**Hand-over after customer visit: 1U redundant DC power system**

The customer runs network switches in 19 inch racks. When a switch's own supply fails, the site goes dark. He wants one rack unit that backs up eight switches at 56 V DC from two separate mains circuits. We expect 3,000 a year.

**Power**
- 1,400 W must continue if any one rectifier or mains feed fails; 2,800 W with everything healthy, on 200-240 V.
- Two outputs of 1,200 W and six of 400 W, not all full at once.
- A short at one output must not drop the others. Service staff must be able to restore an output without opening the case.

**Must use or fit**
- Our 1,600 W plug-in rectifier: 126 wide, 41.4 high, 208 mm long, 1.4 kg, 160 W lost. Its fans blow from its face towards its plug, which floats 1.5 mm each way and takes up to 80 N to mate or part. It has tapped holes in one side and in its face.
- 1U: 44.45 mm high, 450 mm between posts. Rack ears, sold separately, go on with M4 screws.
- Mains cords with IEC C13 ends; DC cords with three-pole plugs, pitch 6.35 mm (large) and 5.08 mm (small), with screw flanges; an M4 earth lug.
- At most 500 mm deep over handles and knobs, cords excluded.

**Service**
- The rack is open at both ends. Rectifiers are changed live, by one person, without tools or moving a cord. Any release needs 30 N of thumb force at most.
- No finger may reach mains in an empty bay. IEC 62368-1 applies.
- Room up to 40 °C; exhaust at most 20 K warmer.
- At most 8 kg complete, so that one person can rack it.

**Price**
Works cost under 190 euros, rectifiers excluded. He compares us with a plain power shelf, so this matters.

# The design

## What one failure leaves

One rectifier gives 1,600 W, so two cover the 1,400 W case, provided that each has its own feed and that no more than 1,600 W is drawn when one fails. Together they give 3,200 / 56 = 57 A. At 200 V, the worst case, an inlet carries (1,600 + 160) / 200 = 8.8 A, within a C14's 10 A.

The large outputs need 1,200 / 56 = 21.4 A and the small ones 7.1 A. I size them for 25 A and 8 A. Both rectifiers lose 320 W; at a 15 K rise that takes 320 / (1.2 × 1,005 × 15) = 18 l/s of air.

## Finding room in 1U

| Choice | Taken | Alternative, and why it loses |
|---|---|---|
| Rectifiers | two, one feed each | Three: two on one inlet draw up to 17.6 A, and a third inlet buys power that nobody asked for |
| Bay face | opposite the connectors | Beside them: two bays take 259 of 438 mm. Six small outputs take 170 of the rest, leaving 9 for everything else |
| Case sheet | 1 mm steel | 1.5 mm: 41.4 + 3 = 44.4, leaving 0.05 for play and paint |
| Case metal | galvanised steel | Aluminium: lighter, but steel meets 8 kg and the price decides |
| Small outputs | fuses | Resettable breakers six times over: the price rules them out. It ruled out electronics too, but fuses alone miss the brief (see weak spots) |

The case is 440 × 400 × 44 mm. Floor, module, 0.6 play and cover fill the height exactly. A bulkhead 192 mm behind the connector face divides the bays from the boards. Seen from the connectors, the bays lie left of centre, and filler panels shut the bay face beside them.

## Changing a rectifier live

Three folded guides form the two bays, with 0.3 mm of play on each side of a module. The module stops against the bulkhead. A socket's tongue reaches 20 mm through it into the floating plug. The chamfers on tongue and plug catch 1 + 1.2 = 2.2 mm of error.

Contact overlap is 9 mm for earth, 7 for power and 3.5 for the enable pin. On withdrawal, enable therefore parts 3.5 mm before power, and earth parts last. In an empty bay the mains contacts lie 5.2 mm down slots 1.6 wide.

A 0.8 mm spring leaf in the module's side carries two barbs, which catch the guide by 1.7 mm, or 1.4 with the module hard over. Bent as a 20 mm wide cantilever, with the thumb 54 mm from its root, it frees at about 13 N. The root then sees 13 × 54 / 2.13 = 330 MPa, which is modest for hard 301 strip. A strap handle takes the plug's 80 N: at most 80 × 76 / 4 / 10.7 = 142 MPa, against a yield of about 205.

## One short, seven outputs to keep live

Two bus bars join the backplane to the distribution board. Each is 15 × 2 mm. Beside a 4.5 mm hole, 21 mm² remain: 57 / 21 = 2.7 A/mm².

Each small output has a 10 A fuse with a screw cap outside. Each large one has a 30 A push-to-reset breaker. One rectifier gives only 28.6 A, which can't be relied on to trip that breaker, so an electronic cut-out sits behind it. The breaker remains as back-up and protects the wiring.

## Air past a dead rectifier

The module fans blow through the bulkhead, over the boards and out at both sides. Each bay has 84 holes of 5 × 5, or 2,100 mm²: half the flow passes at 4.3 m/s. The sides have 184 hexagons each, 56 cm² in all, for 3.2 m/s.

Without a barrier, a live module would blow back through a dead one. A 0.3 mm aluminium flap hangs behind each set of holes. About 8 Pa holds it level, and it falls shut when its module stops.

## Pieces and processes

At 3,000 a year the large sheets stay on general punching and folding tools, which serves the price. Small repeated pieces earn dies.

| Piece | Material | Process, and what it asks |
|---|---|---|
| Tray, cover, connector panel, fillers | galvanised steel 1 mm | turret, press brake, powder outside; one bend radius, seams and earth points masked |
| Bulkhead | galvanised steel 1 mm | turret, four bends; left bare |
| Bay guides, 3 | galvanised steel 1 mm | progressive die; shallow rib |
| Flaps, 2 | aluminium 5052, 0.3 mm | blank and curl; short tail on the curl |
| Flap axle | stainless wire 1.5 mm | bend one hook, the other after fitting |
| Latches, 2 | spring stainless 301, 0.8 mm | blank and form; inner radius four thicknesses |
| Handles, 2 | stainless 304, 2 mm | blank, four bends |
| Bus bars, 2 | copper 2 mm | blank, tumble, tin; one slot for board scatter |
| Output caps, 8 | PA6 V0 | injection mould; 1° draft, cored bosses |
| Boards, 2 | FR4 1.6 mm | etched; mains islands 6 mm from DC copper |
| Insulator | polycarbonate V0, 0.5 mm | steel-rule die |
| Label | PET | steel-rule die |

Rectifiers, blind-mate sockets, inlets, breakers, fuse holders, headers, terminals, EMI finger strips and fasteners are bought. The finger strips close the cover's seams electrically.

## Building from the floor up

1. Press standoffs, studs and nuts into the tray; set in the fillers.
2. Join bulkhead, guides, flaps and axle as one group; lower it in and screw it from below.
3. Lay the insulator, then fit both boards. The backplane goes down behind the bulkhead and slides its sockets through the windows.
4. Fit earth lugs, wire clips and bus bars.
5. Load the connector panel, slide it over the output headers, screw it down and connect the wires.
6. Add finger strips and cover, then label, caps and fuses. Slide in the rectifiers last.

## Check against the brief

| Target | Verdict |
|---|---|
| 1,400 W after one failure; 2,800 W healthy | Healthy, met by rating: 3,200 W. After a failure, met only for loads up to 1,600 W; at 2,800 W the other rectifier is overloaded and the bus sags. Before release the outputs need load shedding, which the model lacks, and the rectifier's data must show that a shorted one lets go of the bus |
| 1,200 and 400 W outputs | Met by rating: 1,400 and 448 W; heating to be tested |
| A short leaves the others live | Missed at the small outputs when one rectifier runs alone; otherwise to be tested before release, by shorting each output in turn, on one rectifier and on two, with the others loaded |
| Restore from outside | Met for breakers and fuses, by reset buttons and fuse caps; the cut-out's restart is to be tested |
| 450 mm posts | Met: 440; this leaves 5 mm a side for an ear and its screw heads, so the ears need flat heads |
| 44.45 mm height | 44.2 over label and paint; floor sag to be tested |
| 500 mm depth | Met: about 445, with a breaker tripped and the module's end play |
| 8 kg | Met: about 7.4 (rectifiers 2.8, sheet steel 3.8, the rest 0.8); the added cut-outs must stay within the other 0.6 |
| Cords, earth lug, ears | Met: C14 inlets, matching headers, M4 threads |
| Tool-free change, 30 N | Met by calculation: about 13 N |
| No finger on mains | Met by geometry |
| IEC 62368-1 | To be tested |
| Exhaust 20 K | To be tested; laid out for 15 K |
| 190 euros | Not costed, which must be done before release; it set the sheet metal, general tools and fuses, and six more cut-outs come on top |

**Weak spots, all accepted but the second, the third and, until it is measured, the fourth**
- Backplane and bus are common to both rectifiers; a fault there stops everything.
- A shorted small output loads the bus until its fuse clears, and one rectifier may be slow to clear it. Its 28.6 A is only 2.9 times the fuse's rating, and the other outputs drop meanwhile. Before release, each small output must get an electronic cut-out too, with the fuse kept as back-up; board room and cost have to be worked out. The model doesn't have these cut-outs yet: its small outputs still have fuses alone.
- A large output's cut-out acts at about 30 A, just above one rectifier's 28.6 A, so the bus must ride through on its stored charge. This stays open: that charge has to be sized, and the cut-out set between the port's 25 A and 28.6 A.
- When the cut-out opens on a short, I estimate 98 V at a controller rated for 100. The copper near its transistor may reach 94 °C. Both need measuring on the first sample, and a mere 2 V in hand calls for a tighter clamp or a higher-rated controller.
- A large capacitive load may need several tries to start.
- Tapped collars are only 2.1 mm long, so ear screws are limited to 1.2 N m. At 8 kg on one pair of ears near the connector face, with one module drawn out, each of four screws a side sees (78 N × 180 mm + 14 N × 208 mm) / 2 / (4 × 17.6 mm) + 78 N / 8 = 130 N. At 1.2 N m a screw clamps with 1.2 / (0.2 × 0.004) = 1,500 N, and friction of 0.15 then carries 225 N.
- Side vents need free space in the rack, and ears near the connector face cover some of them, so the exhaust must be tested with such ears on.
- A flap serves a whole module. If one of its two fans stops, air can still circle inside the module.

design.py (build123d, millimetres) builds the pieces and their assembly, and ends with product, the parts list, where each made piece names the folder of its shop programs. Its other words: bodies: what moves as one, the first standing still; joins: how the copies of a body hold; joints: a tree, each at 0 in the pose drawn; after: joints that move first; holds_by: the pair that keeps a setting, or hand, or load; flexible: thin and springy; stops: copies that meet at the end of a range; cables: drawn only; order: each copy with the way it comes from, and how far; show: about six seconds of the product at work; set: formed after fitting; comes_out: pulls right out; bends: pressed aside as the other moves; limbs: a latch, tab or flap that bends as part of its piece; yearly: how many are made in a year; spec: the ratings, loads, sizes and flows of such a product; tools: tool points with their payload. Part 1 of 2:

FILE: design.py
"""1U redundant DC power system: two plug-in rectifiers feed eight protected 56 V outputs."""
from math import dist

from build123d import *


# Case: the connector panel lies on y = 0, the bays open at y = D
W, D, H = 440, 400, 44
T, R = 1, 1  # sheet and inner bend radius
SEAM = 0.2  # play of what goes inside the tray's sides and under the cover
INSIDE = W / 2 - T - SEAM  # outer faces of the flanges that go between the tray's sides
CORNER = 216.5  # floor and cover flanges end here, clear of the corner bends
FLANGE, FLANGE_SCREW = 12, 7  # inner flanges
END_Z = (3.5, 39.3)  # end flanges pass between the tray's bend and the cover's lip
SIDE_Z = (7, 36)  # two rows of holes in each side
M2_HOLE, M3_HOLE, M4_HOLE = 2.4, 3.2, 4.5
CSK_D, CSK_HOLE, COLLAR_H = 4.7, 3.5, 1.1
PANEL_SCREW_X, PANEL_SCREW_Y, PANEL_END = (-191, -10, 191), 10, 15
EAR_Y = (39, 59, 215, 235, 348)  # M4 threads for loose 19 inch rack ears
REAR_SCREW_Y = 372
LIP, TAB_W, TAB_H = 4, 14, 13  # cover's lips and their screw tabs
VENT_AF, VENT_PITCH, VENT_ROW = 4.2, 5.4, 4.7
VENT_START, VENT_COUNT, VENT_LAND = (25, 7.4), (28, 7), 6.5
LABEL, LABEL_AT, LABEL_R = (76, 20, 0.1), (-148, 14), 1
# EMI finger strips under the cover's lips, on the bulkhead and over each module; they are 1 high when free
FINGER_W, FINGER_T, FINGER_PRESS, SEAM_STRIP, BAY_STRIP = 4, 0.1, 0.3, 396, 110

# Connector panel
INLET_X, INLET_Z, INLET_CUT = (-189, -154.5), 23, (27.5, 20)
BREAKER_X, BREAKER_Z = (-126, -22), 18.5
BUSH_D, BUSH_FLAT, BUSH_PLAY = 12, 5.2, 0.2  # M12 x 1 bushings of breakers and fuse holders
LARGE_X = (-90.3, -55)
SMALL_X = [8 + 28.8 * i for i in range(6)]
FUSE_Z, OUTPUT_Z = 32, 11.8
EARTH_X, EARTH_Z, CLINCH_D = 207.5, 10, 5.4
# Pluggable three-pole headers with screw flanges, pitch 6.35 and 5.08. Each has a terminal block (pitch, depth, height)
# for the wires to its breaker or fuse
LARGE = {"x": LARGE_X, "pitch": 6.35, "high": 10, "deep": 18, "rows": (10, 14.5), "hole": 1.8, "cap": 13, "block": (10.16, 13, 19), "wire": 6}
SMALL = {"x": SMALL_X, "pitch": 5.08, "high": 8.6, "deep": 12, "rows": (10,), "hole": 1.4, "cap": 10.5, "block": (7.62, 9, 13), "wire": 3.6}
HEADER_PROUD, HEADER_PLAY = 0.7, 0.5
CAP_DEEP, CAP_RIM, CAP_WALL, DRAFT = 5.3, 0.6, 1.2, 1
CAP_BOSS, CAP_CORE, CAP_HEAD, CAP_SEAT = 5.9, 3.9, 4.4, 3.6
RING_T, NUT_T = 0.5, 2  # breaker's ring and panel nut
TRIP, FUSE_SEAT, FUSE_PITCH = 4, 21, 1.25  # a tripped button's travel; the holder's depth and thread

MODULE_W, MODULE_D, MODULE_H = 126, 208, 41.4
MODULE_Z = T + MODULE_H / 2  # a module lies on the floor
NOSE_L, NOSE_TAPER = 4, 20  # its nose tapers all round, and finds the bay's mouth
STOP_Y, BULKHEAD_TOP = D - MODULE_D, H - T - SEAM  # the bulkhead's face and upper flange
BAY_PLAY, RIB_H = 0.3, 1.4
BAY_PITCH = T + MODULE_W + 2 * BAY_PLAY + RIB_H
GUIDE_X = [-176 + BAY_PITCH * i for i in range(3)]
GUIDE_GAP = 0.5  # to the bulkhead and to the fillers
GUIDE_L, GUIDE_SCREW_Y = MODULE_D - T - 2 * GUIDE_GAP, (28, 118, 199)
RIB_L, RIB_W, RIB_R, RIB_Y = 188, 4, 1.5, 109  # it runs to the mouth, and keeps a module off its neighbour's barbs
MODULE_X = [x + T + BAY_PLAY for x in GUIDE_X[:2]]  # left faces
AXIS_X = 69  # fans and handle lie about this line of a module
BAY_X = [x + (BAY_PITCH + T) / 2 for x in GUIDE_X[:2]]  # midway between two guides
# A guide's top is held by two tabs: one passes a slit in the bulkhead, and one lies against a filler
GUIDE_TAB_Z, GUIDE_TAB_OUT, FRONT_TAB_H, REAR_TAB_H, GUIDE_RELIEF, TAB_PLAY = 36, 5, 6.4, 4, 1.5, 0.2
BULKHEAD_SCREW_X = (-200, -42, 90, 200)
FILLER_END, FILLER_STRAP_Z = 34, 20
LEFT_FILLER = {"side": -1, "face": GUIDE_X[0] + T - BAY_PLAY, "step": GUIDE_X[0] - TAB_PLAY,
               "flange": GUIDE_X[0] - RIB_H - GUIDE_GAP, "screws": (-208, -184)}
RIGHT_FILLER = {"side": 1, "face": GUIDE_X[2], "step": GUIDE_X[2] + T + TAB_PLAY,
                "flange": GUIDE_X[2] + FLANGE + GUIDE_GAP, "screws": (104, 208)}
# Blind mate: the socket's tongue reaches through the bulkhead into the funnel of a plug that floats in the module
PLUG_Z, PLUG_WINDOW = 15, (47, 11)
TONGUE, TONGUE_OUT, TONGUE_LEAD, TONGUE_PLAY = (45, 9), 20, 1, 0.15
SHROUD, SHROUD_LEAD, PLUG_NECK, PLUG_FLOAT = (49, 13), 1.2, (40, 5), 1.5
PLUG_MOUTH, PLUG_DEEP, PLUG_WALL = 0.5, 21, 2  # the bulkhead stops the module before the tongue meets the plug's floor
CONTACT_DEEP, CONTACT_R = 6, 0.8  # the contacts lie over 5 down slots that no finger enters
MAINS_PITCH, MAINS_X = 6.35, -13.35
# Blades of the plug (x, width, height, wipe): earth makes first, enable last
BLADES = {"PE": (MAINS_X - MAINS_PITCH, 1, 5, 9), "L": (MAINS_X, 1, 5, 7), "N": (MAINS_X + MAINS_PITCH, 1, 5, 7),
          "SHARE": (2, 0.8, 0.8, 5), "ENABLE": (4.5, 0.8, 0.8, 3.5), "MINUS": (11, 2, 5, 7), "PLUS": (18.5, 2, 5, 7)}
SOCKET_Y, SOCKET_SCREW, SOCKET_EAR = (162, 188), (28, 166), (8, 2)
# Air leaves a bay through square holes, 40% of the module's face; a flap on a wire shuts them against back flow
AIR_HOLE, AIR_PITCH, AIR_COLUMNS = 5, 6, 20
AIR_X = [AIR_PITCH * (i - (AIR_COLUMNS - 1) / 2) for i in range(AIR_COLUMNS)]
AIR_Z = [PLUG_Z + AIR_PITCH * (j - 0.5) for j in range(5)]
AIR_HOLES = [(x, z) for z in AIR_Z for x in AIR_X if abs(x) > PLUG_WINDOW[0] / 2 or z - PLUG_Z > PLUG_WINDOW[1] / 2]
AXLE_D, AXLE_HOLE, AXLE_Y, AXLE_Z, AXLE_HOOK, AXLE_R = 1.5, 1.6, -2.4, 40.2, 7, 2.5
AXLE_SPAN = GUIDE_X[2] - GUIDE_X[0] + T + 2 * (AXLE_R + T)  # from hook to hook
FLAP_T, FLAP_R, FLAP_CURL, FLAP_TAIL, FLAP_W, FLAP_LAP, FLAP_CORNER, FLAP_OPEN = 0.3, 0.9, 270, 0.4, 127, 0.7, 1, 96
FLAP_L = AXLE_Z - AIR_Z[0] + AIR_HOLE / 2 + FLAP_LAP
FLAP_NOTCH = AXLE_Z - AIR_Z[2] + AIR_HOLE / 2 + FLAP_LAP  # from the axle down to the notch for the socket
# Latch, a leaf spring in the module's left side, and handle
LATCH_T, LATCH_R, LATCH_W, LATCH_X = 0.8, 3.2, 20, 6
LATCH_START, LATCH_ROOT, LATCH_END, LATCH_SCREW_Y = 132, 163, 226, (138, 158)
BARB_Y, BARB_L, BARB_RAMP, BARB_LOW, BARB_H = 191, 10, 7, 5.5, 8
BARB_SPAN = LATCH_W + 2 * (LATCH_R + LATCH_T)
SEAT = (12, 4)  # slots in the guides that take the barbs
END_PLAY = 1  # behind the barbs, whose tips swing back by half of it as the leaf bends
SEATS = [(BARB_Y + BARB_L + END_PLAY - SEAT[0] / 2, MODULE_Z + s * (BARB_SPAN - LATCH_T) / 2) for s in (-1, 1)]
LATCH_ROOM, LATCH_PRESS = 4.5, 5.7  # behind the leaf, and the degrees at which it meets the module's edge
HANDLE_T, HANDLE_W, HANDLE_LOOP, HANDLE_OUT, HANDLE_L, HANDLE_SCREW = 2, 16, 78, 30, 108, 48

# Boards and bus bars; each large port has an electronic cut-out behind its breaker
BOARD_Z, BOARD_T, BOARD_R, STANDOFF_D = 6, 1.6, 2, 4.2
BOARD_TOP = BOARD_Z + BOARD_T
DISTRIBUTION = ((-116, 3), (172, 92))
DISTRIBUTION_MOUNTS = [(-109, 23), (-37, 23), *[((a + b) / 2, 20) for a, b in zip(SMALL_X[::2], SMALL_X[1::2])],
                       *[(x, 84) for x in (-104, -40, 51, 138)]]
BLOCK_Y, BLOCK_PIN, BLOCK_WIRE_Z = 61, 2.5, 5
BACKPLANE = ((-150, 116), (68, SOCKET_Y[1]))
SOCKET_MOUNTS = [(x + s * SOCKET_SCREW[0], SOCKET_SCREW[1]) for x in BAY_X for s in (-1, 1)]
BACKPLANE_MOUNTS = [(x, 124) for x in (-143, -40, 60)] + SOCKET_MOUNTS
MAINS_NETS, MAINS_Y, MAINS_HOLE, MAINS_MOUTH, MAINS_Z = ("PE", "L", "N"), 152, 1.8, 130, 4.5
SOCKET_PINS = [(net, x + dx, y, 1 if w < 1 else 1.6) for net, (x, w, _, _) in BLADES.items()
               for dx in ((-1.7, 1.7) if w > 1 else (0,)) for y in ((170,) if w < 1 else (170, 173.5, 177))]
BAR_X, BAR_Y = (-84, -60), (82, 130)  # plus and minus; on the distribution board and on the backplane
BAR_T, BAR_W, BAR_SLOT, BAR_R = 2, 15, 2, 2
TERMINAL_W, TERMINAL_H, TERMINAL_HOLE = 11, 8, 1.85
PIN_PRESS, PIN_EYE = 0.09, 2.4  # a press-fit pin's interference, and the length of its eye
TERMINAL_PINS = [(i * 4.4, j * 4.4) for i in (-1, 0, 1) for j in (-1, 0, 1) if i or j]
INSULATOR, INSULATOR_T, INSULATOR_HOLE, INSULATOR_NUT_HOLE = ((-154, 13), (176, 179)), 0.5, 6, 10

# Earth: a stud in the floor for each feed, and one in the panel beside the inlets
FLOOR_STUDS, PANEL_STUD, STUD_D, STUD_L = [(-205, 70), (-168, 70)], (-208, 12), 4, 15
LUG_T, LUG_L, LUG_TURN, TOOTH_T = 0.8, 16, (-90, 60), 0.8
# P-clips on clinch nuts grip the wires of each feed
CLIP_NUTS = [(-172, 122), (-112, 110), (-25, 110)]
CLIP_D, CLIP_W, CLIP_T, CLIP_SCREW, CLIP_END, CLINCH_H = 8, 10, 1.2, 12, 17, 2

UP, DOWN = (Align.CENTER, Align.CENTER, Align.MIN), (Align.CENTER, Align.CENTER, Align.MAX)
X, Y, Z = Vector(1, 0, 0), Vector(0, 1, 0), Vector(0, 0, 1)


def facing(points, way):
    """Places whose z axis points along way."""
    return [Plane(origin=p, z_dir=way).location for p in points]


def on_panel(x, z, out=0):
    return Location((x, -out, z), (90, 0, 0))


def on_sides(x, ys, zs):  # the right side mirrors the left
    return [place for s in (-1, 1) for place in facing([(s * x, y, z) for y in ys for z in zs], s * X)]


def header_pins(port):
    return [(pole * port["pitch"], y - HEADER_PROUD) for pole in (-1, 0, 1) for y in port["rows"]]


def header_cutout(port):
    """Width, height and middle height of the panel's opening."""
    return 5 * port["pitch"] + 2 * HEADER_PLAY, port["high"] + 2 * HEADER_PLAY, BOARD_TOP + port["high"] / 2


def clamps(port, x):
    """The two clamps of a port's terminal block: that of the output, then that of the bus."""
    step = (-Y if port is LARGE else X) * port["block"][0] / 2
    return [Vector(x, BLOCK_Y) + s * step for s in (1, -1)]


def clamp_pins(port, clamp):
    return [tuple(clamp + s * BLOCK_PIN * (X if port is LARGE else Y))[:2] for s in (-1, 1)]


MOUNTS = DISTRIBUTION_MOUNTS + BACKPLANE_MOUNTS
BUSHES = [(x, BREAKER_Z) for x in BREAKER_X] + [(x, FUSE_Z) for x in SMALL_X]
VENTS = [(VENT_START[0] + (i + j % 2 / 2) * VENT_PITCH, VENT_START[1] + j * VENT_ROW)
         for j in range(VENT_COUNT[1]) for i in range(VENT_COUNT[0])]
VENTS = [v for v in VENTS if all(dist(v, (y, z)) > VENT_LAND for y in EAR_Y for z in SIDE_Z)]
EAR_THREADS = on_sides(W / 2, EAR_Y, SIDE_Z)
SIDE_SCREWS = on_sides(W / 2, (PANEL_SCREW_Y, STOP_Y - FLANGE_SCREW, REAR_SCREW_Y), SIDE_Z)
FLOOR_SCREWS = facing([(x, FLANGE_SCREW) for x in PANEL_SCREW_X]
                      + [(x, STOP_Y - FLANGE_SCREW) for x in BULKHEAD_SCREW_X]
                      + [(x + FLANGE_SCREW, STOP_Y + y) for x in GUIDE_X for y in GUIDE_SCREW_Y]
                      + [(x, D - FLANGE_SCREW) for x in LEFT_FILLER["screws"] + RIGHT_FILLER["screws"]], -Z)
COVER_SCREWS = facing([(x, FLANGE_SCREW, H) for x in PANEL_SCREW_X]
                      + [(x + FLANGE_SCREW, STOP_Y + y, H) for x in GUIDE_X[1:] for y in GUIDE_SCREW_Y], Z)


def in_flanges(points, levels=((T, -Z), (H - T, Z))):
    """Threads in the flanges that lie on the floor and under the cover."""
    return [place for z, way in levels for place in facing([(x, y, z) for x, y in points], way)]


def filler_threads(filler):
    return (in_flanges([(x, -FLANGE_SCREW) for x in filler["screws"]], [(T, -Z)])
            + facing([(filler["side"] * INSIDE, REAR_SCREW_Y - D, SIDE_Z[0])], filler["side"] * X))


COVER_THREADS = on_sides(INSIDE, [REAR_SCREW_Y], SIDE_Z[1:])
PANEL_THREADS = in_flanges([(x, FLANGE_SCREW) for x in PANEL_SCREW_X]) + on_sides(INSIDE, [PANEL_SCREW_Y], SIDE_Z)
BULKHEAD_THREADS = in_flanges([(x, -FLANGE_SCREW) for x in BULKHEAD_SCREW_X], [(T, -Z)]) + on_sides(INSIDE, [-FLANGE_SCREW], SIDE_Z)
GUIDE_THREADS = in_flanges([(FLANGE_SCREW, y) for y in GUIDE_SCREW_Y])


# Features of folded sheet
def channel(origin, legs, along, width, leg, length, t=T, r=R):
    """A folded U. Its web's outside starts at origin and runs along; width is taken over the legs."""
    with BuildPart() as u:
        with BuildSketch(Plane(origin, x_dir=legs, z_dir=along)):
            with Locations((leg, 0)):
                RectangleRounded(2 * leg, width, r + t)
                RectangleRounded(2 * (leg - t), width - 2 * t, r, mode=Mode.SUBTRACT)
            Rectangle(2 * leg, 2 * width, mode=Mode.INTERSECT)
        extrude(amount=length)
    return u.part


def upright(left, right, legs, top=H - T):
    """A wall on y = 0 with flanges on the floor and under the cover."""
    return channel((left, 0, (T + top) / 2), legs, X, top - T, FLANGE, right - left)


def ends(leg, legs):
    """The same wall's flanges on the tray's sides."""
    return channel((0, 0, END_Z[0]), legs, Z, 2 * INSIDE, leg, END_Z[1] - END_Z[0])


def collars(places, d=3):
    # Tapped collars, drawn inward from the sheet's outside; their rounded roots are left sharp
    with Locations(*places):
        Cylinder((d + T) / 2, T + COLLAR_H, align=DOWN)
        Cylinder(d / 2, T + COLLAR_H, align=DOWN, mode=Mode.SUBTRACT)


def countersinks(places):
    with Locations(*places):
        CounterSinkHole(CSK_HOLE / 2, CSK_D / 2, T, 90)


def bush_section(play=0):
    """A round bushing with a flat against turning."""
    with BuildSketch() as section:
        Circle(BUSH_D / 2 + play)
        with Locations((0, BUSH_FLAT + play)):
            Rectangle(BUSH_D, BUSH_D, align=(Align.CENTER, Align.MIN), mode=Mode.SUBTRACT)
    return section.sketch


def rounded(corners, r):
    (x0, y0), (x1, y1) = corners
    with Locations(((x0 + x1) / 2, (y0 + y1) / 2)):
        RectangleRounded(x1 - x0, y1 - y0, r)


# Made pieces
def make_tray():
    with BuildPart() as tray:
        add(channel((0, 0, 0), Z, Y, W, H, D))
        countersinks(FLOOR_SCREWS + SIDE_SCREWS)
        collars(EAR_THREADS, 4)
        with Locations(*MOUNTS):
            Hole(STANDOFF_D / 2, T)
        with Locations(*FLOOR_STUDS):
            Hole(STUD_D / 2, T)
        with Locations(*CLIP_NUTS):
            Hole(CLINCH_D / 2, T)
        with BuildSketch(Plane.YZ):
            with Locations(*VENTS):
                RegularPolygon(VENT_AF / 2, 6, major_radius=False, rotation=90)
        extrude(amount=W / 2, both=True, mode=Mode.SUBTRACT)
    return tray.part


def make_cover():
    with BuildPart() as cover:
        add(channel((0, 0, H), -Z, Y, 2 * INSIDE, LIP, D))
        add(channel((0, REAR_SCREW_Y - TAB_W / 2, H), -Z, Y, 2 * INSIDE, TAB_H, TAB_W))
        countersinks(COVER_SCREWS)
        collars(COVER_THREADS)
    return cover.part


def make_connector_panel():
    with BuildPart() as panel:
        add(upright(-CORNER, CORNER, Y))
        add(ends(PANEL_END, Y))
        with BuildSketch(Plane.XZ):
            with Locations(*[(x, INLET_Z) for x in INLET_X]):
                Rectangle(*INLET_CUT)
            with Locations(*BUSHES):
                add(bush_section(BUSH_PLAY))
            for port in (LARGE, SMALL):
                width, height, z = header_cutout(port)
                with Locations(*[(x, z) for x in port["x"]]):
                    Rectangle(width, height)
            with Locations((EARTH_X, EARTH_Z)):
                Circle(CLINCH_D / 2)
            with Locations(PANEL_STUD):
                Circle(STUD_D / 2)
        extrude(amount=-T, mode=Mode.SUBTRACT)
        collars(PANEL_THREADS)
    return panel.part


def make_bulkhead():
    # Stops the modules, holds the guides' tabs and lets the air through
    with BuildPart() as bulkhead:
        add(upright(-CORNER, CORNER, -Y, BULKHEAD_TOP))
        add(ends(FLANGE, -Y))
        with BuildSketch(Plane.XZ):
            with Locations(*[(x, 0) for x in BAY_X]):
                with Locations((0, PLUG_Z)):
                    Rectangle(*PLUG_WINDOW)
                with Locations(*AIR_HOLES):
                    Rectangle(AIR_HOLE, AIR_HOLE)
        extrude(amount=T, mode=Mode.SUBTRACT)
        with Locations(*[(x + T / 2, 0, GUIDE_TAB_Z - TAB_PLAY) for x in GUIDE_X]):  # slits, which run through the bend
            Box(T + 2 * TAB_PLAY, GUIDE_TAB_OUT + T, H, align=(Align.CENTER, Align.MAX, Align.MIN), mode=Mode.SUBTRACT)
        collars(BULKHEAD_THREADS)
    return bulkhead.part


def make_bay_guide():
    # Its channel keys one module's tongue, and the rib on its back guides the next
    with BuildPart() as guide:
        add(channel((0, GUIDE_GAP, H / 2), X, Y, H - 2 * T, FLANGE, GUIDE_L))
        for top, mode in ((-RIB_H, Mode.ADD), (T - RIB_H, Mode.SUBTRACT)):
            with BuildSketch(Plane.YZ.offset(top)):
                with Locations((RIB_Y, H / 2)):
                    RectangleRounded(RIB_L, RIB_W, RIB_R)
            extrude(amount=RIB_H, taper=-45, mode=mode)
        with Locations((0, GUIDE_GAP, H - 2 * T - R - T / 2)):  # relief between the upper flange and the front tab
            Box(FLANGE, GUIDE_RELIEF, H, align=Align.MIN, mode=Mode.SUBTRACT)
        with BuildSketch(Plane.YZ):
            with Locations((-GUIDE_TAB_OUT, GUIDE_TAB_Z)):
                Rectangle(GUIDE_TAB_OUT + GUIDE_GAP, FRONT_TAB_H, align=Align.MIN)
            with Locations((GUIDE_GAP + GUIDE_L, GUIDE_TAB_Z)):
                Rectangle(GUIDE_GAP + T, REAR_TAB_H, align=Align.MIN)
        extrude(amount=T)
        with BuildSketch(Plane.YZ):
            with Locations(*SEATS):
                Rectangle(*SEAT)
            with Locations((AXLE_Y, AXLE_Z)):
                Circle(AXLE_HOLE / 2)
        extrude(amount=T, mode=Mode.SUBTRACT)
        collars(GUIDE_THREADS)
    return guide.part


def filler_panel(filler):
    # Shuts the bay face beside the modules; a guide's end backs its free edge
    side = filler["side"]
    with BuildPart() as panel:
        add(ends(FILLER_END, -Y))
        split(bisect_by=Plane((filler["face"], 0, 0), z_dir=side * X))
        with Locations((0, -FLANGE, FILLER_STRAP_Z)):  # room for the cover's tab
            Box(W, FILLER_END, H, align=(Align.CENTER, Align.MAX, Align.MIN), mode=Mode.SUBTRACT)
        with Locations((filler["step"] - side * T, 0, GUIDE_TAB_Z - TAB_PLAY)):  # and for the guide's
            Box(2 * T, 2 * T, H, align=UP, mode=Mode.SUBTRACT)
        add(upright(*sorted((filler["flange"], side * CORNER)), -Y))
        collars(filler_threads(filler))
    return panel.part


def make_left_filler():
    return filler_panel(LEFT_FILLER)


def make_right_filler():
    return filler_panel(RIGHT_FILLER)


def make_flap():
    # Hangs by its curl on the x axis. A module's air lifts it; its weight and the other module's air shut it
    with BuildPart() as flap:
        with BuildSketch(Plane.XZ.offset(-FLAP_R)) as leaf:
            Rectangle(FLAP_W, FLAP_L, align=(Align.CENTER, Align.MAX))
            with Locations((0, -FLAP_NOTCH)):
                Rectangle(PLUG_WINDOW[0], FLAP_L, align=(Align.CENTER, Align.MAX), mode=Mode.SUBTRACT)
            fillet(leaf.vertices().filter_by_position(Axis.Y, -FLAP_L, -FLAP_NOTCH), FLAP_CORNER)
        extrude(amount=-FLAP_T)
        root = flap.faces().sort_by(Axis.Z)[-1]
        revolve(root, Axis.X, FLAP_CURL)
        extrude(root.rotate(Axis.X, FLAP_CURL), amount=FLAP_TAIL)
    return flap.part

def hooked_wire(*corners):
    with BuildPart() as rod:
        with BuildLine() as path:
            FilletPolyline(*corners, radius=AXLE_R)
        with BuildSketch(Plane(corners[0], z_dir=Y)):
            Circle(AXLE_D / 2)
        sweep(path=path.line)
    return rod.part


def make_flap_axle():
    # Runs through the guides' tabs and both flaps
    return hooked_wire((0, -AXLE_HOOK), (0, 0), (AXLE_SPAN, 0), (AXLE_SPAN, -AXLE_HOOK))

def make_latch():
    # The leaf lies on z = 0; two barbs with a ramp in front and a square catch behind
    with BuildPart() as latch:
        add(channel((0, BARB_Y, 0), Z, Y, BARB_SPAN, BARB_H, BARB_L, LATCH_T, LATCH_R))
        with BuildSketch(Plane.YZ):
            Polygon((BARB_Y, BARB_LOW), (BARB_Y + BARB_RAMP, BARB_H), (BARB_Y, BARB_H), align=None)
        extrude(amount=BARB_SPAN, both=True, mode=Mode.SUBTRACT)
        with BuildSketch():
            rounded(((-LATCH_W / 2, LATCH_START), (LATCH_W / 2, LATCH_END)), LATCH_R)
            with Locations(*[(0, y) for y in LATCH_SCREW_Y]):
                Circle(M3_HOLE / 2, mode=Mode.SUBTRACT)
        extrude(amount=LATCH_T)
    return latch.part


def make_handle():
    # A strap folded to a hat, with its feet on z = 0
    with BuildPart() as handle:
        with BuildSketch(Plane.XZ):
            with BuildLine():
                x, low, high = (HANDLE_LOOP - HANDLE_T) / 2, HANDLE_T / 2, HANDLE_OUT - HANDLE_T / 2
                FilletPolyline((-HANDLE_L / 2, low), (-x, low), (-x, high), (x, high), (x, low), (HANDLE_L / 2, low), radius=1.5 * HANDLE_T)
                offset(amount=HANDLE_T / 2)
            make_face()
        extrude(amount=HANDLE_W / 2, both=True)
        with BuildSketch():
            RectangleRounded(HANDLE_L, HANDLE_W, HANDLE_T)
        extrude(amount=HANDLE_OUT, mode=Mode.INTERSECT)
        with Locations((-HANDLE_SCREW, 0), (HANDLE_SCREW, 0)):
            Hole(M4_HOLE / 2, HANDLE_T)
    return handle.part


def make_bus_bar():
    # 57 A; the slot takes up the scatter between the two boards
    span = BAR_Y[1] - BAR_Y[0]
    with BuildPart() as bar:
        with BuildSketch():
            rounded(((-BAR_W / 2, -BAR_W / 2), (BAR_W / 2, span + BAR_W / 2)), BAR_R)
            Circle(M4_HOLE / 2, mode=Mode.SUBTRACT)
            with Locations((0, span)):
                SlotCenterToCenter(BAR_SLOT, M4_HOLE, rotation=90, mode=Mode.SUBTRACT)
        extrude(amount=BAR_T)
    return bar.part


def cap_screws(port):
    return [(s * 2 * port["pitch"], 0) for s in (-1, 1)]


def output_cap(port):
    """A shell over an unused output, screwed into the header's flanges."""
    size = (5 * port["pitch"] + 2 * CAP_RIM, port["cap"])
    with BuildPart() as cap:
        with BuildSketch():
            RectangleRounded(*size, 1)
        extrude(amount=CAP_DEEP, taper=DRAFT)
        fillet(cap.edges().group_by(Axis.Z)[-1], 0.5)
        with BuildPart(mode=Mode.SUBTRACT) as hollow:  # it leaves a cored boss at each end
            with BuildSketch():
                Rectangle(size[0] - 2 * CAP_WALL, size[1] - 2 * CAP_WALL)
                with GridLocations(4 * port["pitch"] + CAP_BOSS, 0, 2, 1):
                    SlotCenterToCenter(CAP_BOSS, CAP_BOSS, mode=Mode.SUBTRACT)
            extrude(amount=CAP_DEEP - CAP_WALL, taper=DRAFT)
            fillet(hollow.edges().filter_by_position(Axis.Z, 1, CAP_DEEP), 0.35)
        with Locations(*cap_screws(port)):
            Cylinder(CAP_CORE / 2, CAP_SEAT - CAP_WALL, align=UP, mode=Mode.SUBTRACT)
            with Locations((0, 0, CAP_DEEP)):
                CounterBoreHole(M2_HOLE / 2, CAP_HEAD / 2, CAP_DEEP - CAP_SEAT)
    return cap.part


def make_large_cap():
    return output_cap(LARGE)


def make_small_cap():
    return output_cap(SMALL)


def board(corners, holes):
    with BuildPart() as bare:
        with BuildSketch():
            rounded(corners, BOARD_R)
            for d, points in holes:
                with Locations(*points):
                    Circle(d / 2, mode=Mode.SUBTRACT)
        extrude(amount=BOARD_T)
    return bare.part


def terminal_holes(y):
    return TERMINAL_HOLE, [(x + u, y + v) for x in BAR_X for u, v in TERMINAL_PINS]


def make_distribution_board():
    return board(DISTRIBUTION, [
        (M3_HOLE, DISTRIBUTION_MOUNTS), terminal_holes(BAR_Y[0]),
        *[(port["hole"], [(x + u, y) for x in port["x"] for u, y in header_pins(port)]) for port in (LARGE, SMALL)],
        *[(port["hole"], clamp_pins(port, clamp)) for port in (LARGE, SMALL) for x in port["x"] for clamp in clamps(port, x)]])


def make_backplane():
    return board(BACKPLANE, [
        (M3_HOLE, BACKPLANE_MOUNTS), terminal_holes(BAR_Y[1]),
        (MAINS_HOLE, [(x + BLADES[net][0], MAINS_Y) for x in BAY_X for net in MAINS_NETS]),
        *[(d, [(x + u, y) for x in BAY_X]) for _, u, y, d in SOCKET_PINS]])


def make_insulator():
    with BuildPart() as sheet:
        with BuildSketch():
            rounded(INSULATOR, BOARD_R)
            with Locations(*MOUNTS):
                Circle(INSULATOR_HOLE / 2, mode=Mode.SUBTRACT)
            with Locations(*CLIP_NUTS[1:]):
                Circle(INSULATOR_NUT_HOLE / 2, mode=Mode.SUBTRACT)
        extrude(amount=INSULATOR_T)
    return sheet.part


def make_label():
    with BuildPart() as label:
        with BuildSketch():
            RectangleRounded(*LABEL[:2], LABEL_R)
        extrude(amount=LABEL[2])
    return label.part


# Bought: the sealed rectifier module. Its origin is at mid height, on the left edge of its plug face.
FAN, FAN_DEEP, FAN_X, MODULE_WALL = 40, 28, (AXIS_X - 21, AXIS_X + 21), 2
PLUG_AT = Location((BAY_X[0] - MODULE_X[0], PLUG_MOUTH, PLUG_Z - MODULE_Z), (90, 0, 0))
LAMPS, LAMP_D, LAMP_DEEP = facing([(119, MODULE_D, z) for z in (-14, 14)], Y), 3, 4  # mains present; output good
LATCH_SCREWS = facing([(LATCH_X - LATCH_T, y, 0) for y in LATCH_SCREW_Y], -X)
HANDLE_SCREWS = facing([(AXIS_X + s * HANDLE_SCREW, MODULE_D + HANDLE_T, 0) for s in (-1, 1)], Y)


def make_rectifier_module():
    from_corner = (Align.MIN, Align.MIN, Align.CENTER)
    with BuildPart() as module:
        with BuildSketch(Plane.XZ.offset(-NOSE_L)) as section:
            Rectangle(MODULE_W, MODULE_H, align=(Align.MIN, Align.CENTER))
            with Locations((0, -MODULE_H / 2), (0, MODULE_H / 2)):  # rebates for the guide's flanges and screws
                Rectangle(FLANGE - BAY_PLAY, 7, align=(Align.MIN, Align.CENTER), mode=Mode.SUBTRACT)
        extrude(amount=NOSE_L - MODULE_D)
        extrude(section.sketch, amount=NOSE_L, taper=NOSE_TAPER)
        for y, deep in ((LATCH_START - 1, LATCH_X), (LATCH_ROOT, LATCH_X + LATCH_ROOM)):  # seat and room of the latch
            with Locations((0, y, 0)):
                Box(deep, MODULE_D, BARB_SPAN + 2, align=from_corner, mode=Mode.SUBTRACT)
        with BuildSketch(Plane.XY):  # the way of the air
            rounded(((AXIS_X - 56, NOSE_L + 1), (AXIS_X + 56, LATCH_START - 3)), 1)
            with Locations(*[(x, (MODULE_D + NOSE_L) / 2) for x in FAN_X]):
                Rectangle(FAN, MODULE_D - NOSE_L - 2 * MODULE_WALL)
        extrude(amount=FAN / 2, both=True, mode=Mode.SUBTRACT)
        with Locations((MODULE_WALL, NOSE_L + 1, 0)):
            Box(FLANGE, FAN, 32, align=from_corner, mode=Mode.SUBTRACT)
        with BuildSketch(Plane.XZ):  # grille of the nose
            with Locations(*[(PLUG_AT.position.X, z - MODULE_Z) for z in AIR_Z]):
                Rectangle(AIR_X[-1] - AIR_X[0] + AIR_HOLE, AIR_HOLE)
        extrude(amount=-NOSE_L - 1, mode=Mode.SUBTRACT)
        with BuildSketch(Plane.XZ.offset(-MODULE_D)):  # grille of the face
            with Locations(*[(x, 0) for x in FAN_X]), GridLocations(4.9, 0, 8, 1):
                Rectangle(4, FAN - 3)
        extrude(amount=MODULE_WALL, mode=Mode.SUBTRACT)
        with Locations(PLUG_AT):  # the plug has room all round, and its neck floats in a bracket
            with Locations((0, 0, PLUG_MOUTH)):
                Box(*[v + 2 * PLUG_FLOAT for v in SHROUD], PLUG_DEEP, align=DOWN, mode=Mode.SUBTRACT)
            with Locations((0, -FAN / 2 - PLUG_AT.position.Z, -PLUG_DEEP - PLUG_WALL)):
                Box(SHROUD[0] + 4, FAN / 2 + 1, PLUG_WALL, align=(Align.CENTER, Align.MIN, Align.MAX))
            with Locations((0, 0, -PLUG_DEEP - PLUG_WALL)):
                Box(*[v + 2 * PLUG_FLOAT for v in PLUG_NECK], PLUG_WALL, align=DOWN, mode=Mode.SUBTRACT)
        with Locations(*LAMPS):
            Hole(LAMP_D / 2, LAMP_DEEP)
        with Locations(*LATCH_SCREWS):
            Hole(1.5, 10)
        with Locations(*HANDLE_SCREWS):
            Hole(2, 10)
    return module.part


def make_module_plug():
    # Its mouth lies on z = 0; the flexible leads behind it are left out
    cavity = [v + 2 * TONGUE_PLAY for v in TONGUE]
    with BuildPart() as plug:
        Box(*SHROUD, PLUG_DEEP + PLUG_WALL, align=DOWN)
        Box(*PLUG_NECK, PLUG_DEEP + 3 * PLUG_WALL, align=DOWN)
        with Locations((0, 0, -PLUG_DEEP - 2 * PLUG_WALL - TONGUE_PLAY)):
            Box(*SHROUD, PLUG_WALL, align=DOWN)
        Box(*cavity, PLUG_DEEP, align=DOWN, mode=Mode.SUBTRACT)
        chamfer(plug.faces().sort_by(Axis.Z)[-1].inner_wires()[0].edges(), SHROUD_LEAD)
        for x, width, height, wipe in BLADES.values():
            with Locations((x, 0, -PLUG_DEEP)):
                Box(width, height, PLUG_MOUTH + PLUG_DEEP - TONGUE_OUT + CONTACT_DEEP + wipe, align=UP)
    return plug.part


def make_module_lamp():
    with BuildPart() as lamp:
        Cylinder(LAMP_D / 2, LAMP_DEEP, align=DOWN)
        Sphere(LAMP_D / 2)
    return lamp.part


def make_module_fan():
    with BuildPart() as fan:
        with BuildSketch():
            Rectangle(FAN, FAN)
            Circle(FAN / 2 - 1, mode=Mode.SUBTRACT)
            Circle(9)
            with PolarLocations(FAN / 4, 5):
                Rectangle(FAN / 2 - 1, 1)
        extrude(amount=FAN_DEEP)
    return fan.part


# Bought: electric parts
def press_pins(points, hole):
    """Compliant pins: the eye springs in as the pin enters its plated hole."""
    with Locations(*points):
        Cylinder((hole + PIN_PRESS) / 2, 3, align=DOWN)
        Box(hole / 3, 2 * hole, PIN_EYE, align=DOWN, mode=Mode.SUBTRACT)


def make_blind_mate_socket():
    # Stands on the backplane with its tongue toward +y; two screws through its ears take the mating force
    tip = Plane((0, STOP_Y + TONGUE_OUT, PLUG_Z - BOARD_TOP), x_dir=X, z_dir=-Y)
    on_board = (Align.CENTER, Align.MIN, Align.MIN)
    with BuildPart() as socket:
        with Locations(tip):
            Box(*TONGUE, STOP_Y + TONGUE_OUT - SOCKET_Y[0], align=UP)
        chamfer(socket.edges().group_by(Axis.Y)[-1], TONGUE_LEAD)
        with Locations((0, SOCKET_Y[0])):
            Box(TONGUE[0], SOCKET_Y[1] - SOCKET_Y[0], PLUG_Z - BOARD_TOP, align=on_board)
            Box(2 * SOCKET_SCREW[0] + SOCKET_EAR[0], *SOCKET_EAR, align=on_board)
        with Locations(*[(s * SOCKET_SCREW[0], SOCKET_SCREW[1]) for s in (-1, 1)]):
            Hole(1.7)
        with Locations(tip):
            for x, width, height, _ in BLADES.values():
                with Locations((x, 0)):
                    Box(width + 0.6, height + 0.6, CONTACT_DEEP + 11, align=UP, mode=Mode.SUBTRACT)
                with Locations(*[(x + s * (width / 2 + CONTACT_R), 0, CONTACT_DEEP) for s in (-1, 1)]):  # sprung contacts bear on both flats
                    Cylinder(CONTACT_R, height, rotation=(90, 0, 0))
        for d in sorted({pin[3] for pin in SOCKET_PINS}):
            press_pins([(x, y) for _, x, y, hole in SOCKET_PINS if hole == d], d)
    return socket.part


def make_mains_connector():
    with BuildPart() as connector:
        with Locations((0, MAINS_Y + 4)):
            Box(3 * MAINS_PITCH + 2, 16, 2 * MAINS_Z, align=(Align.CENTER, Align.MAX, Align.MIN))
        with Locations((0, MAINS_MOUTH, MAINS_Z)):
            Box(3 * MAINS_PITCH, 12, 2 * MAINS_Z - 2, align=(Align.CENTER, Align.MIN, Align.CENTER))
            with Locations((0, 4)):  # latch
                Box(5, 10, MAINS_Z + 2, align=(Align.CENTER, Align.MIN, Align.MIN))
        for u in (-MAINS_PITCH, 0, MAINS_PITCH):
            with Locations(*facing([(u, MAINS_MOUTH, MAINS_Z)], -Y)):
                Hole(2.3, 6)
            with Locations((u, MAINS_Y)):
                Cylinder(MAINS_HOLE / 2 - 0.1, 3, align=DOWN)
    return connector.part


def terminal_block(port):
    """Two screw clamps along x, which the wires enter from +y."""
    pitch, deep, high = port["block"]
    with BuildPart() as block:
        Box(2 * pitch, deep, high, align=UP)
        for x in (-pitch / 2, pitch / 2):
            with Locations(*facing([(x, deep / 2, BLOCK_WIRE_Z)], Y)):
                Hole(port["wire"] / 2 + 0.2, deep / 2)
            with Locations((x, 0, high)):  # the screw at the foot of its well
                Hole(pitch / 3, 3)
            with Locations((x, -BLOCK_PIN), (x, BLOCK_PIN)):
                Cylinder(port["hole"] / 2 - 0.1, 3, align=DOWN)
    return block.part


def header(port):
    """Poles plus, minus and spare between two M2 flange nuts; it stands on the board with its mouth toward -y."""
    pitch = port["pitch"]
    mouth = Plane((0, -HEADER_PROUD, OUTPUT_Z - BOARD_TOP), x_dir=X, z_dir=Y)
    with BuildPart() as body:
        with Locations((0, -HEADER_PROUD)):
            Box(5 * pitch, port["deep"], port["high"], align=(Align.CENTER, Align.MIN, Align.MIN))
        with Locations(mouth):
            Box(3 * pitch, 6.4, 8, align=UP, mode=Mode.SUBTRACT)
            with Locations((0, 0, 1)), GridLocations(pitch, 0, 3, 1):
                Box(port["hole"] - 0.4, port["hole"] - 0.4, 7, align=UP)
            with GridLocations(4 * pitch, 0, 2, 1):
                Cylinder(1, 6, align=UP, mode=Mode.SUBTRACT)
        with Locations(*header_pins(port)):
            Cylinder(port["hole"] / 2 - 0.1, 3, align=DOWN)
    return body.part


def make_power_terminal():
    with BuildPart() as terminal:
        Box(TERMINAL_W, TERMINAL_W, TERMINAL_H, align=UP)
        Hole(2, TERMINAL_H)
        press_pins(TERMINAL_PINS, TERMINAL_HOLE)
    return terminal.part


# Panel parts have the panel's outside on z = 0 and their tabs toward -z
INLET_PINS = {"L": (-7, -2, 12), "N": (7, -2, 12), "PE": (0, 2, 15)}  # IEC 60320 C14: line on the left, earth on top and 3 proud
INLET_FLANGE, INLET_FLOOR, PUSH_ON = (31, 24, 3), -14, (0.8, 6.3)
INLET_TAB, BREAKER_CLAMP, FUSE_TAB, FUSE_TAB_Z = 24, (8, 35.5), 33, (2.5, -5)


def make_inlet():
    with BuildPart() as inlet:
        with BuildSketch():
            RectangleRounded(*INLET_FLANGE[:2], 1.5)
        extrude(amount=INLET_FLANGE[2])
        with BuildSketch():
            RectangleRounded(INLET_CUT[0] - 0.3, INLET_CUT[1] - 0.3, 1)
        extrude(amount=-16)
        with BuildSketch(Plane.XY.offset(INLET_FLANGE[2])) as recess:
            Rectangle(24.4, 16.4)
            chamfer(recess.vertices().group_by(Axis.Y)[-1], 4.5)
            fillet(recess.vertices().group_by(Axis.Y)[0], 2.5)
        extrude(amount=INLET_FLOOR - INLET_FLANGE[2], mode=Mode.SUBTRACT)
        with Locations(*[(x, y, INLET_FLOOR) for x, y, _ in INLET_PINS.values()]):
            Box(*PUSH_ON, INLET_TAB, align=DOWN, mode=Mode.SUBTRACT)
        with BuildSketch(Plane.XZ):  # snaps
            edge = INLET_CUT[0] / 2
            Polygon((edge - 0.5, -T), (edge - 0.5, -7), (edge + 0.6, -T), align=None)
            mirror(about=Plane.YZ)
        extrude(amount=4, both=True)
    return inlet.part


def inlet_pin(length):
    with BuildPart() as pin:
        Box(2, 4, length, align=UP)
        chamfer(pin.edges().group_by(Axis.Z)[-1], 0.5)
        Box(*PUSH_ON, INLET_TAB + INLET_FLOOR, align=DOWN)
    return pin.part


def make_breaker():
    with BuildPart() as breaker:
        with BuildSketch(Plane.XY.offset(-T)):
            add(bush_section())
        extrude(amount=6)
        with Locations((0, 0, 5)):
            Cone(5.2, 5, 2, align=UP)
        with Locations((0, 0, -T)):  # case and screw clamps
            Box(26, 14, 30, align=DOWN)
        with GridLocations(2 * BREAKER_CLAMP[0], 0, 2, 1), Locations((0, 0, -BREAKER_CLAMP[1])):
            Box(10, 12, 9)
            Cylinder(LARGE["wire"] / 2 + 0.2, 5, align=DOWN, mode=Mode.SUBTRACT)
            Cylinder(3, 8, rotation=(-90, 0, 0), align=UP)
        Cylinder(3.6, 7, align=UP, mode=Mode.SUBTRACT)
        Cylinder(4.2, 2 + TRIP, align=DOWN, mode=Mode.SUBTRACT)
    return breaker.part


def make_breaker_button():
    with BuildPart() as button:
        with Locations((0, 0, -TRIP)):
            Cylinder(3.5, 9.5 + TRIP, align=UP)
            Cylinder(4.1, 2, align=DOWN)  # shoulder
        fillet(button.edges().sort_by(Axis.Z)[-1], 0.8)
    return button.part


def make_breaker_ring():
    with BuildPart() as ring:
        with BuildSketch():
            Circle(11)
            add(bush_section(BUSH_PLAY), mode=Mode.SUBTRACT)
        extrude(amount=RING_T)
    return ring.part


def make_fuse_holder():
    with BuildPart() as holder:
        Cylinder(7.5, 2.5, align=UP)
        chamfer(holder.edges().sort_by(Axis.Z)[-1], 0.5)
        with BuildSketch():  # bushing, barrel and tabs
            add(bush_section())
        extrude(amount=-9)
        Cylinder(4, FUSE_SEAT + 3, align=DOWN)
        with Locations((0, FUSE_TAB_Z[1], -FUSE_SEAT - 1)):
            Box(4.8, 2, 2, align=(Align.CENTER, Align.MIN, Align.MAX))
        with Locations(*[(0, y, -FUSE_TAB) for y in FUSE_TAB_Z]):  # both stand 9 clear of the barrel, for insulated receptacles
            Box(4.8, 0.8, 11, align=UP)
        with Locations((0, 0, 2.5)):
            CounterBoreHole(2.75, 4, 9, FUSE_SEAT + 2.5)
    return holder.part


def make_fuse_cap():
    with BuildPart() as cap:
        with Locations((0, 0, 2.7)):
            Cylinder(6.3, 4.8, align=UP)
            chamfer(cap.edges().sort_by(Axis.Z)[-1], 0.6)
            with PolarLocations(6.5, 16):  # grip
                Cylinder(0.5, 4.8, align=UP, mode=Mode.SUBTRACT)
            Cylinder(4, 7.7, align=DOWN)
        with Locations((0, 0, 20 - FUSE_SEAT)):  # the clip that holds the cartridge
            Cylinder(2.6, 5, align=DOWN, mode=Mode.SUBTRACT)
    return cap.part


def make_earth_lug():
    with BuildPart() as lug:
        with BuildSketch():
            Circle(4.25)
            Rectangle(LUG_L - 6, 3, align=(Align.MIN, Align.CENTER))
            Circle(2.15, mode=Mode.SUBTRACT)
        extrude(amount=LUG_T)
        with BuildSketch(Plane.YZ.offset(LUG_L)), Locations((0, 2)):
            Circle(2)
            Circle(1.2, mode=Mode.SUBTRACT)
        extrude(amount=-7)
    return lug.part


def make_p_clip():
    with BuildPart() as clip:
        with BuildSketch(Plane.XZ):
            Circle(CLIP_D / 2 + CLIP_T)
            with Locations((0, -CLIP_D / 2 - CLIP_T)):
                Rectangle(CLIP_END, 2 * CLIP_T, align=Align.MIN)
            Circle(CLIP_D / 2, mode=Mode.SUBTRACT)
        extrude(amount=CLIP_W / 2, both=True)
        with Locations((CLIP_SCREW, 0)):
            Hole(2.2)
    return clip.part


def finger_strip(length, high):
    """Stuck on z = 0, with its fingers toward +x, pressed down to this height. Their slits are left out."""
    with BuildPart() as strip:
        with BuildSketch(Plane.XZ):
            under = [(0, 0), (FINGER_W / 2, 0), (FINGER_W * 3 / 4, high - FINGER_T), (FINGER_W, FINGER_T)]
            Polygon(*under, *[(x, z + FINGER_T) for x, z in under[::-1]], align=None)
        extrude(amount=length / 2, both=True)
    return strip.part


# Bought: fasteners
def cross_recess(z, span, deep):
    with Locations((0, 0, z)):
        for turn in (0, 90):
            Box(span, span / 4, deep, rotation=(0, 0, turn), align=DOWN, mode=Mode.SUBTRACT)


def make_chassis_screw():
    # Its small head ends within one sheet. The teeth under it, which lock it and earth the sheet, are left out
    with BuildPart() as screw:
        Cylinder(1.5, 4, align=DOWN)
        Cone(1.5, CSK_D / 2, CSK_D / 2 - 1.5, align=DOWN)
        cross_recess(0, 2.6, 1)
    return screw.part

def pan_screw(d, length):
    head, high = {2: (4, 1.6), 3: (5.6, 2.4), 4: (8, 3.1)}[d]
    with BuildPart() as screw:
        Cylinder(head / 2, high, align=UP)
        fillet(screw.edges().sort_by(Axis.Z)[-1], high / 2)
        Cylinder(d / 2, length, align=DOWN)
        cross_recess(high, d, high / 2)
    return screw.part


def sleeve(outside, bore, length):
    with BuildPart() as part:
        Cylinder(outside / 2, length, align=UP)
        if bore:
            Hole(bore / 2)
    return part.part


def hex_nut(af, d, high):
    with BuildPart() as nut:
        with BuildSketch():
            RegularPolygon(af / 2, 6, major_radius=False)
            Circle(d / 2, mode=Mode.SUBTRACT)
        extrude(amount=high)
    return nut.part

def make_toothed_washer():
    with BuildPart() as washer:
        with BuildSketch():
            Circle(4)
            Circle(2.15, mode=Mode.SUBTRACT)
            with PolarLocations(4, 8):
                Rectangle(2, 0.8, mode=Mode.SUBTRACT)
        extrude(amount=TOOTH_T)
    return washer.part


def make_clinch_nut():
    with BuildPart() as nut:
        Cylinder(3.95, CLINCH_H, align=UP)
        Cylinder(CLINCH_D / 2, 0.9, align=DOWN)
        Hole(2)
    return nut.part


NUT_H, LOCK_T, FLAT_T, WASHER_T, M3_LOCK_T = 3.2, 0.9, 0.8, 1, 0.8  # M4 nut; spring, plain and large washer; M3 spring washer
MODULES = [Pos(x, STOP_Y, MODULE_Z) for x in MODULE_X]
FLAPS = [Pos(x, STOP_Y + AXLE_Y, AXLE_Z) for x in BAY_X]
SEAM_STRIPS = [*[Plane((s * (W / 2 - T), D / 2, H - SEAM), x_dir=-Z, z_dir=-s * X).location for s in (-1, 1)],
               Pos(0, STOP_Y - FLANGE + FINGER_W + T, BULKHEAD_TOP) * Rot(Z=-90)]
BAY_STRIPS = [Plane((x + AXIS_X, D - FINGER_W, H - T), x_dir=-Y, z_dir=-Z).location for x in MODULE_X]
BOARD_SEATS = [Pos(*p, BOARD_TOP + (SOCKET_EAR[1] if p in SOCKET_MOUNTS else 0)) for p in MOUNTS]
TERMINALS = [Pos(x, y, BOARD_TOP) for y in BAR_Y for x in BAR_X]
BAR_SEATS = [t * Pos(Z=TERMINAL_H + BAR_T) for t in TERMINALS]
LARGE_BLOCKS = [Pos(x, BLOCK_Y, BOARD_TOP) * Rot(Z=turn) for x, turn in zip(LARGE_X, (90, -90))]  # each faces its breaker
CAP_SCREWS = [on_panel(x + u, OUTPUT_Z, HEADER_PROUD + CAP_SEAT) for port in (LARGE, SMALL) for x in port["x"] for u, _ in cap_screws(port)]
CLIPS = [Pos(x, y - CLIP_SCREW, T + CLINCH_H + CLIP_T + CLIP_D / 2) * Rot(Z=90) for x, y in CLIP_NUTS]
CLIP_SEATS = [Pos(*p, T + CLINCH_H + 2 * CLIP_T) for p in CLIP_NUTS]
# Each inlet's lug, and the panel's, lies on a toothed washer under a nut of its own; the lugs to the bays and the panel lie on top
STUDS = [*[Pos(*p) for p in FLOOR_STUDS], on_panel(*PANEL_STUD) * Rot(X=180)]
LUG_SEAT = T + TOOTH_T
UPPER_SEAT = LUG_SEAT + LUG_T + LOCK_T + NUT_H
LUGS = [*[stud * Pos(Z=LUG_SEAT) * Rot(Z=LUG_TURN[0]) for stud in STUDS],
        *[stud * Pos(Z=UPPER_SEAT) * Rot(Z=LUG_TURN[1]) for stud in STUDS[1::-1]], STUDS[0] * Pos(Z=UPPER_SEAT + LUG_T) * Rot(Z=LUG_TURN[0])]
LUG_TOPS = [LUGS[i] * Pos(Z=LUG_T) for i in (0, 1, 2, 3, 5)]

if __name__ == "__main__":
    chassis_screw, m3_screw, m4_screw = make_chassis_screw(), pan_screw(3, 8), pan_screw(4, 8)
    m4_nut, panel_nut = hex_nut(7, 4, NUT_H), hex_nut(14, BUSH_D, NUT_T)
    lock_washer, m3_lock_washer, large_washer = sleeve(7.6, 4.1, LOCK_T), sleeve(6.2, 3.1, M3_LOCK_T), sleeve(14, 4.3, WASHER_T)

    def at(places, piece):
        return [place * piece for place in places]

    def in_bays(places, piece):
        return [module * place * piece for module in MODULES for place in places]

    def along_panel(xs, z, piece, out=0):
        return [on_panel(x, z, out) * piece for x in xs]

    def in_inlets(nets):
        return [on_panel(x + u, INLET_Z + v, INLET_FLOOR) * inlet_pin(length) for x in INLET_X for u, v, length in map(INLET_PINS.get, nets)]

    assembly = Compound(children=[
        Location() * make_tray(),  # Tray-1
        Location() * make_cover(),  # Cover-1
        Location() * make_connector_panel(),  # Connector panel-1
        Pos(0, STOP_Y) * make_bulkhead(),  # Bulkhead-1
        *at([Pos(x, STOP_Y) for x in GUIDE_X], make_bay_guide()),  # Bay guide
        Pos(0, D) * make_left_filler(),  # Left filler-1
        Pos(0, D) * make_right_filler(),  # Right filler-1
        Pos(*LABEL_AT, H) * make_label(),  # Label-1
        *at(FLOOR_SCREWS, chassis_screw),  # Floor screw
        *at(SIDE_SCREWS, chassis_screw),  # Side screw
        *at(COVER_SCREWS, chassis_screw),  # Cover screw
        *at(FLAPS, make_flap()),  # Flap
        Pos(GUIDE_X[0] - AXLE_R - T, STOP_Y + AXLE_Y, AXLE_Z) * make_flap_axle(),  # Flap axle-1
        *at(SEAM_STRIPS, finger_strip(SEAM_STRIP, SEAM)),  # Seam finger strip
        *at(BAY_STRIPS, finger_strip(BAY_STRIP, H - 2 * T - MODULE_H + FINGER_PRESS)),  # Bay finger strip
        Pos(Z=T) * make_insulator(),  # Insulator-1
        *at([Pos(*p) for p in MOUNTS], sleeve(STANDOFF_D, 3, BOARD_Z)),  # Standoff
        Pos(Z=BOARD_Z) * make_distribution_board(),  # Distribution board-1
        Pos(Z=BOARD_Z) * make_backplane(),  # Backplane-1
        *at(BOARD_SEATS, m3_lock_washer),  # Board washer
        *at([p * Pos(Z=M3_LOCK_T) for p in BOARD_SEATS], m3_screw),  # Board screw
        *at([Pos(x, 0, BOARD_TOP) for x in LARGE_X], header(LARGE)),  # Large header
        *at([Pos(x, 0, BOARD_TOP) for x in SMALL_X], header(SMALL)),  # Small header
        *at([Pos(x, 0, BOARD_TOP) for x in BAY_X], make_blind_mate_socket()),  # Blind-mate socket
        *at([Pos(x + MAINS_X, 0, BOARD_TOP) for x in BAY_X], make_mains_connector()),  # Mains connector
        *at(LARGE_BLOCKS, terminal_block(LARGE)),  # Large terminal block
        *at([Pos(x, BLOCK_Y, BOARD_TOP) for x in SMALL_X], terminal_block(SMALL)),  # Small terminal block
        *at(TERMINALS, make_power_terminal()),  # Power terminal
        *at([t * Pos(Z=TERMINAL_H) for t in TERMINALS[:2]], make_bus_bar()),  # Bus bar
        *at(BAR_SEATS, large_washer),  # Bar flat washer
        *at([p * Pos(Z=WASHER_T) for p in BAR_SEATS], lock_washer),  # Bar washer
        *at([p * Pos(Z=WASHER_T + LOCK_T) for p in BAR_SEATS], pan_screw(4, 10)),  # Bar screw
        *along_panel(INLET_X, INLET_Z, make_inlet()),  # Inlet
        *in_inlets(["L", "N"]),  # Inlet pin
        *in_inlets(["PE"]),  # Inlet earth pin
        *along_panel(BREAKER_X, BREAKER_Z, make_breaker()),  # Breaker
        *along_panel(BREAKER_X, BREAKER_Z, make_breaker_button()),  # Breaker button
        *along_panel(BREAKER_X, BREAKER_Z, make_breaker_ring()),  # Breaker ring
        *along_panel(BREAKER_X, BREAKER_Z, panel_nut, RING_T),  # Breaker nut
        *along_panel(SMALL_X, FUSE_Z, make_fuse_holder()),  # Fuse holder
        *along_panel(SMALL_X, FUSE_Z, panel_nut, -T - NUT_T),  # Holder nut
        *along_panel(SMALL_X, FUSE_Z, make_fuse_cap()),  # Fuse cap
        *along_panel(SMALL_X, FUSE_Z, sleeve(5.2, 0, 20), -FUSE_SEAT),  # Fuse
        *along_panel(LARGE_X, OUTPUT_Z, make_large_cap(), HEADER_PROUD),  # Large cap
        *along_panel(SMALL_X, OUTPUT_Z, make_small_cap(), HEADER_PROUD),  # Small cap
        *at(CAP_SCREWS, pan_screw(2, 8)),  # Cap screw
        *at([Location((EARTH_X, T, EARTH_Z), (-90, 0, 0)), *[Pos(*p, T) for p in CLIP_NUTS]], make_clinch_nut()),  # Clinch nut
        on_panel(EARTH_X, EARTH_Z) * large_washer,  # Earth washer-1
        on_panel(EARTH_X, EARTH_Z, WASHER_T + LOCK_T) * m4_screw,  # Earth screw-1
        *at(STUDS[:2], sleeve(STUD_D, 0, STUD_L)),  # Earth stud
        STUDS[2] * sleeve(STUD_D, 0, STUD_L),  # Panel earth stud-1
        *at([stud * Pos(Z=T) for stud in STUDS], make_toothed_washer()),  # Toothed washer
        *at(LUGS, make_earth_lug()),  # Earth lug
        *at([*LUG_TOPS, on_panel(EARTH_X, EARTH_Z, WASHER_T)], lock_washer),  # Earth lock washer
        *at([p * Pos(Z=LOCK_T) for p in LUG_TOPS], m4_nut),  # Earth nut
        *at(CLIPS, make_p_clip()),  # P-clip
        *at(CLIP_SEATS, sleeve(9, 4.3, FLAT_T)),  # Clip washer
        *at([p * Pos(Z=FLAT_T) for p in CLIP_SEATS], pan_screw(4, 6)),  # Clip screw
        *at(MODULES, make_rectifier_module()),  # Rectifier module
        *in_bays([PLUG_AT], make_module_plug()),  # Module plug
        *in_bays(LAMPS, make_module_lamp()),  # Module lamp
        *in_bays([Location((x, MODULE_D - MODULE_WALL, 0), (90, 0, 0)) for x in FAN_X], make_module_fan()),  # Module fan
        *in_bays([Location((LATCH_X, 0, 0), (0, -90, 0))], make_latch()),  # Latch
        *in_bays(LATCH_SCREWS, m3_lock_washer),  # Latch washer
        *in_bays([p * Pos(Z=M3_LOCK_T) for p in LATCH_SCREWS], m3_screw),  # Latch screw
        *in_bays([Location((AXIS_X, MODULE_D, 0), (-90, 0, 0))], make_handle()),  # Handle
        *in_bays(HANDLE_SCREWS, lock_washer),  # Handle washer
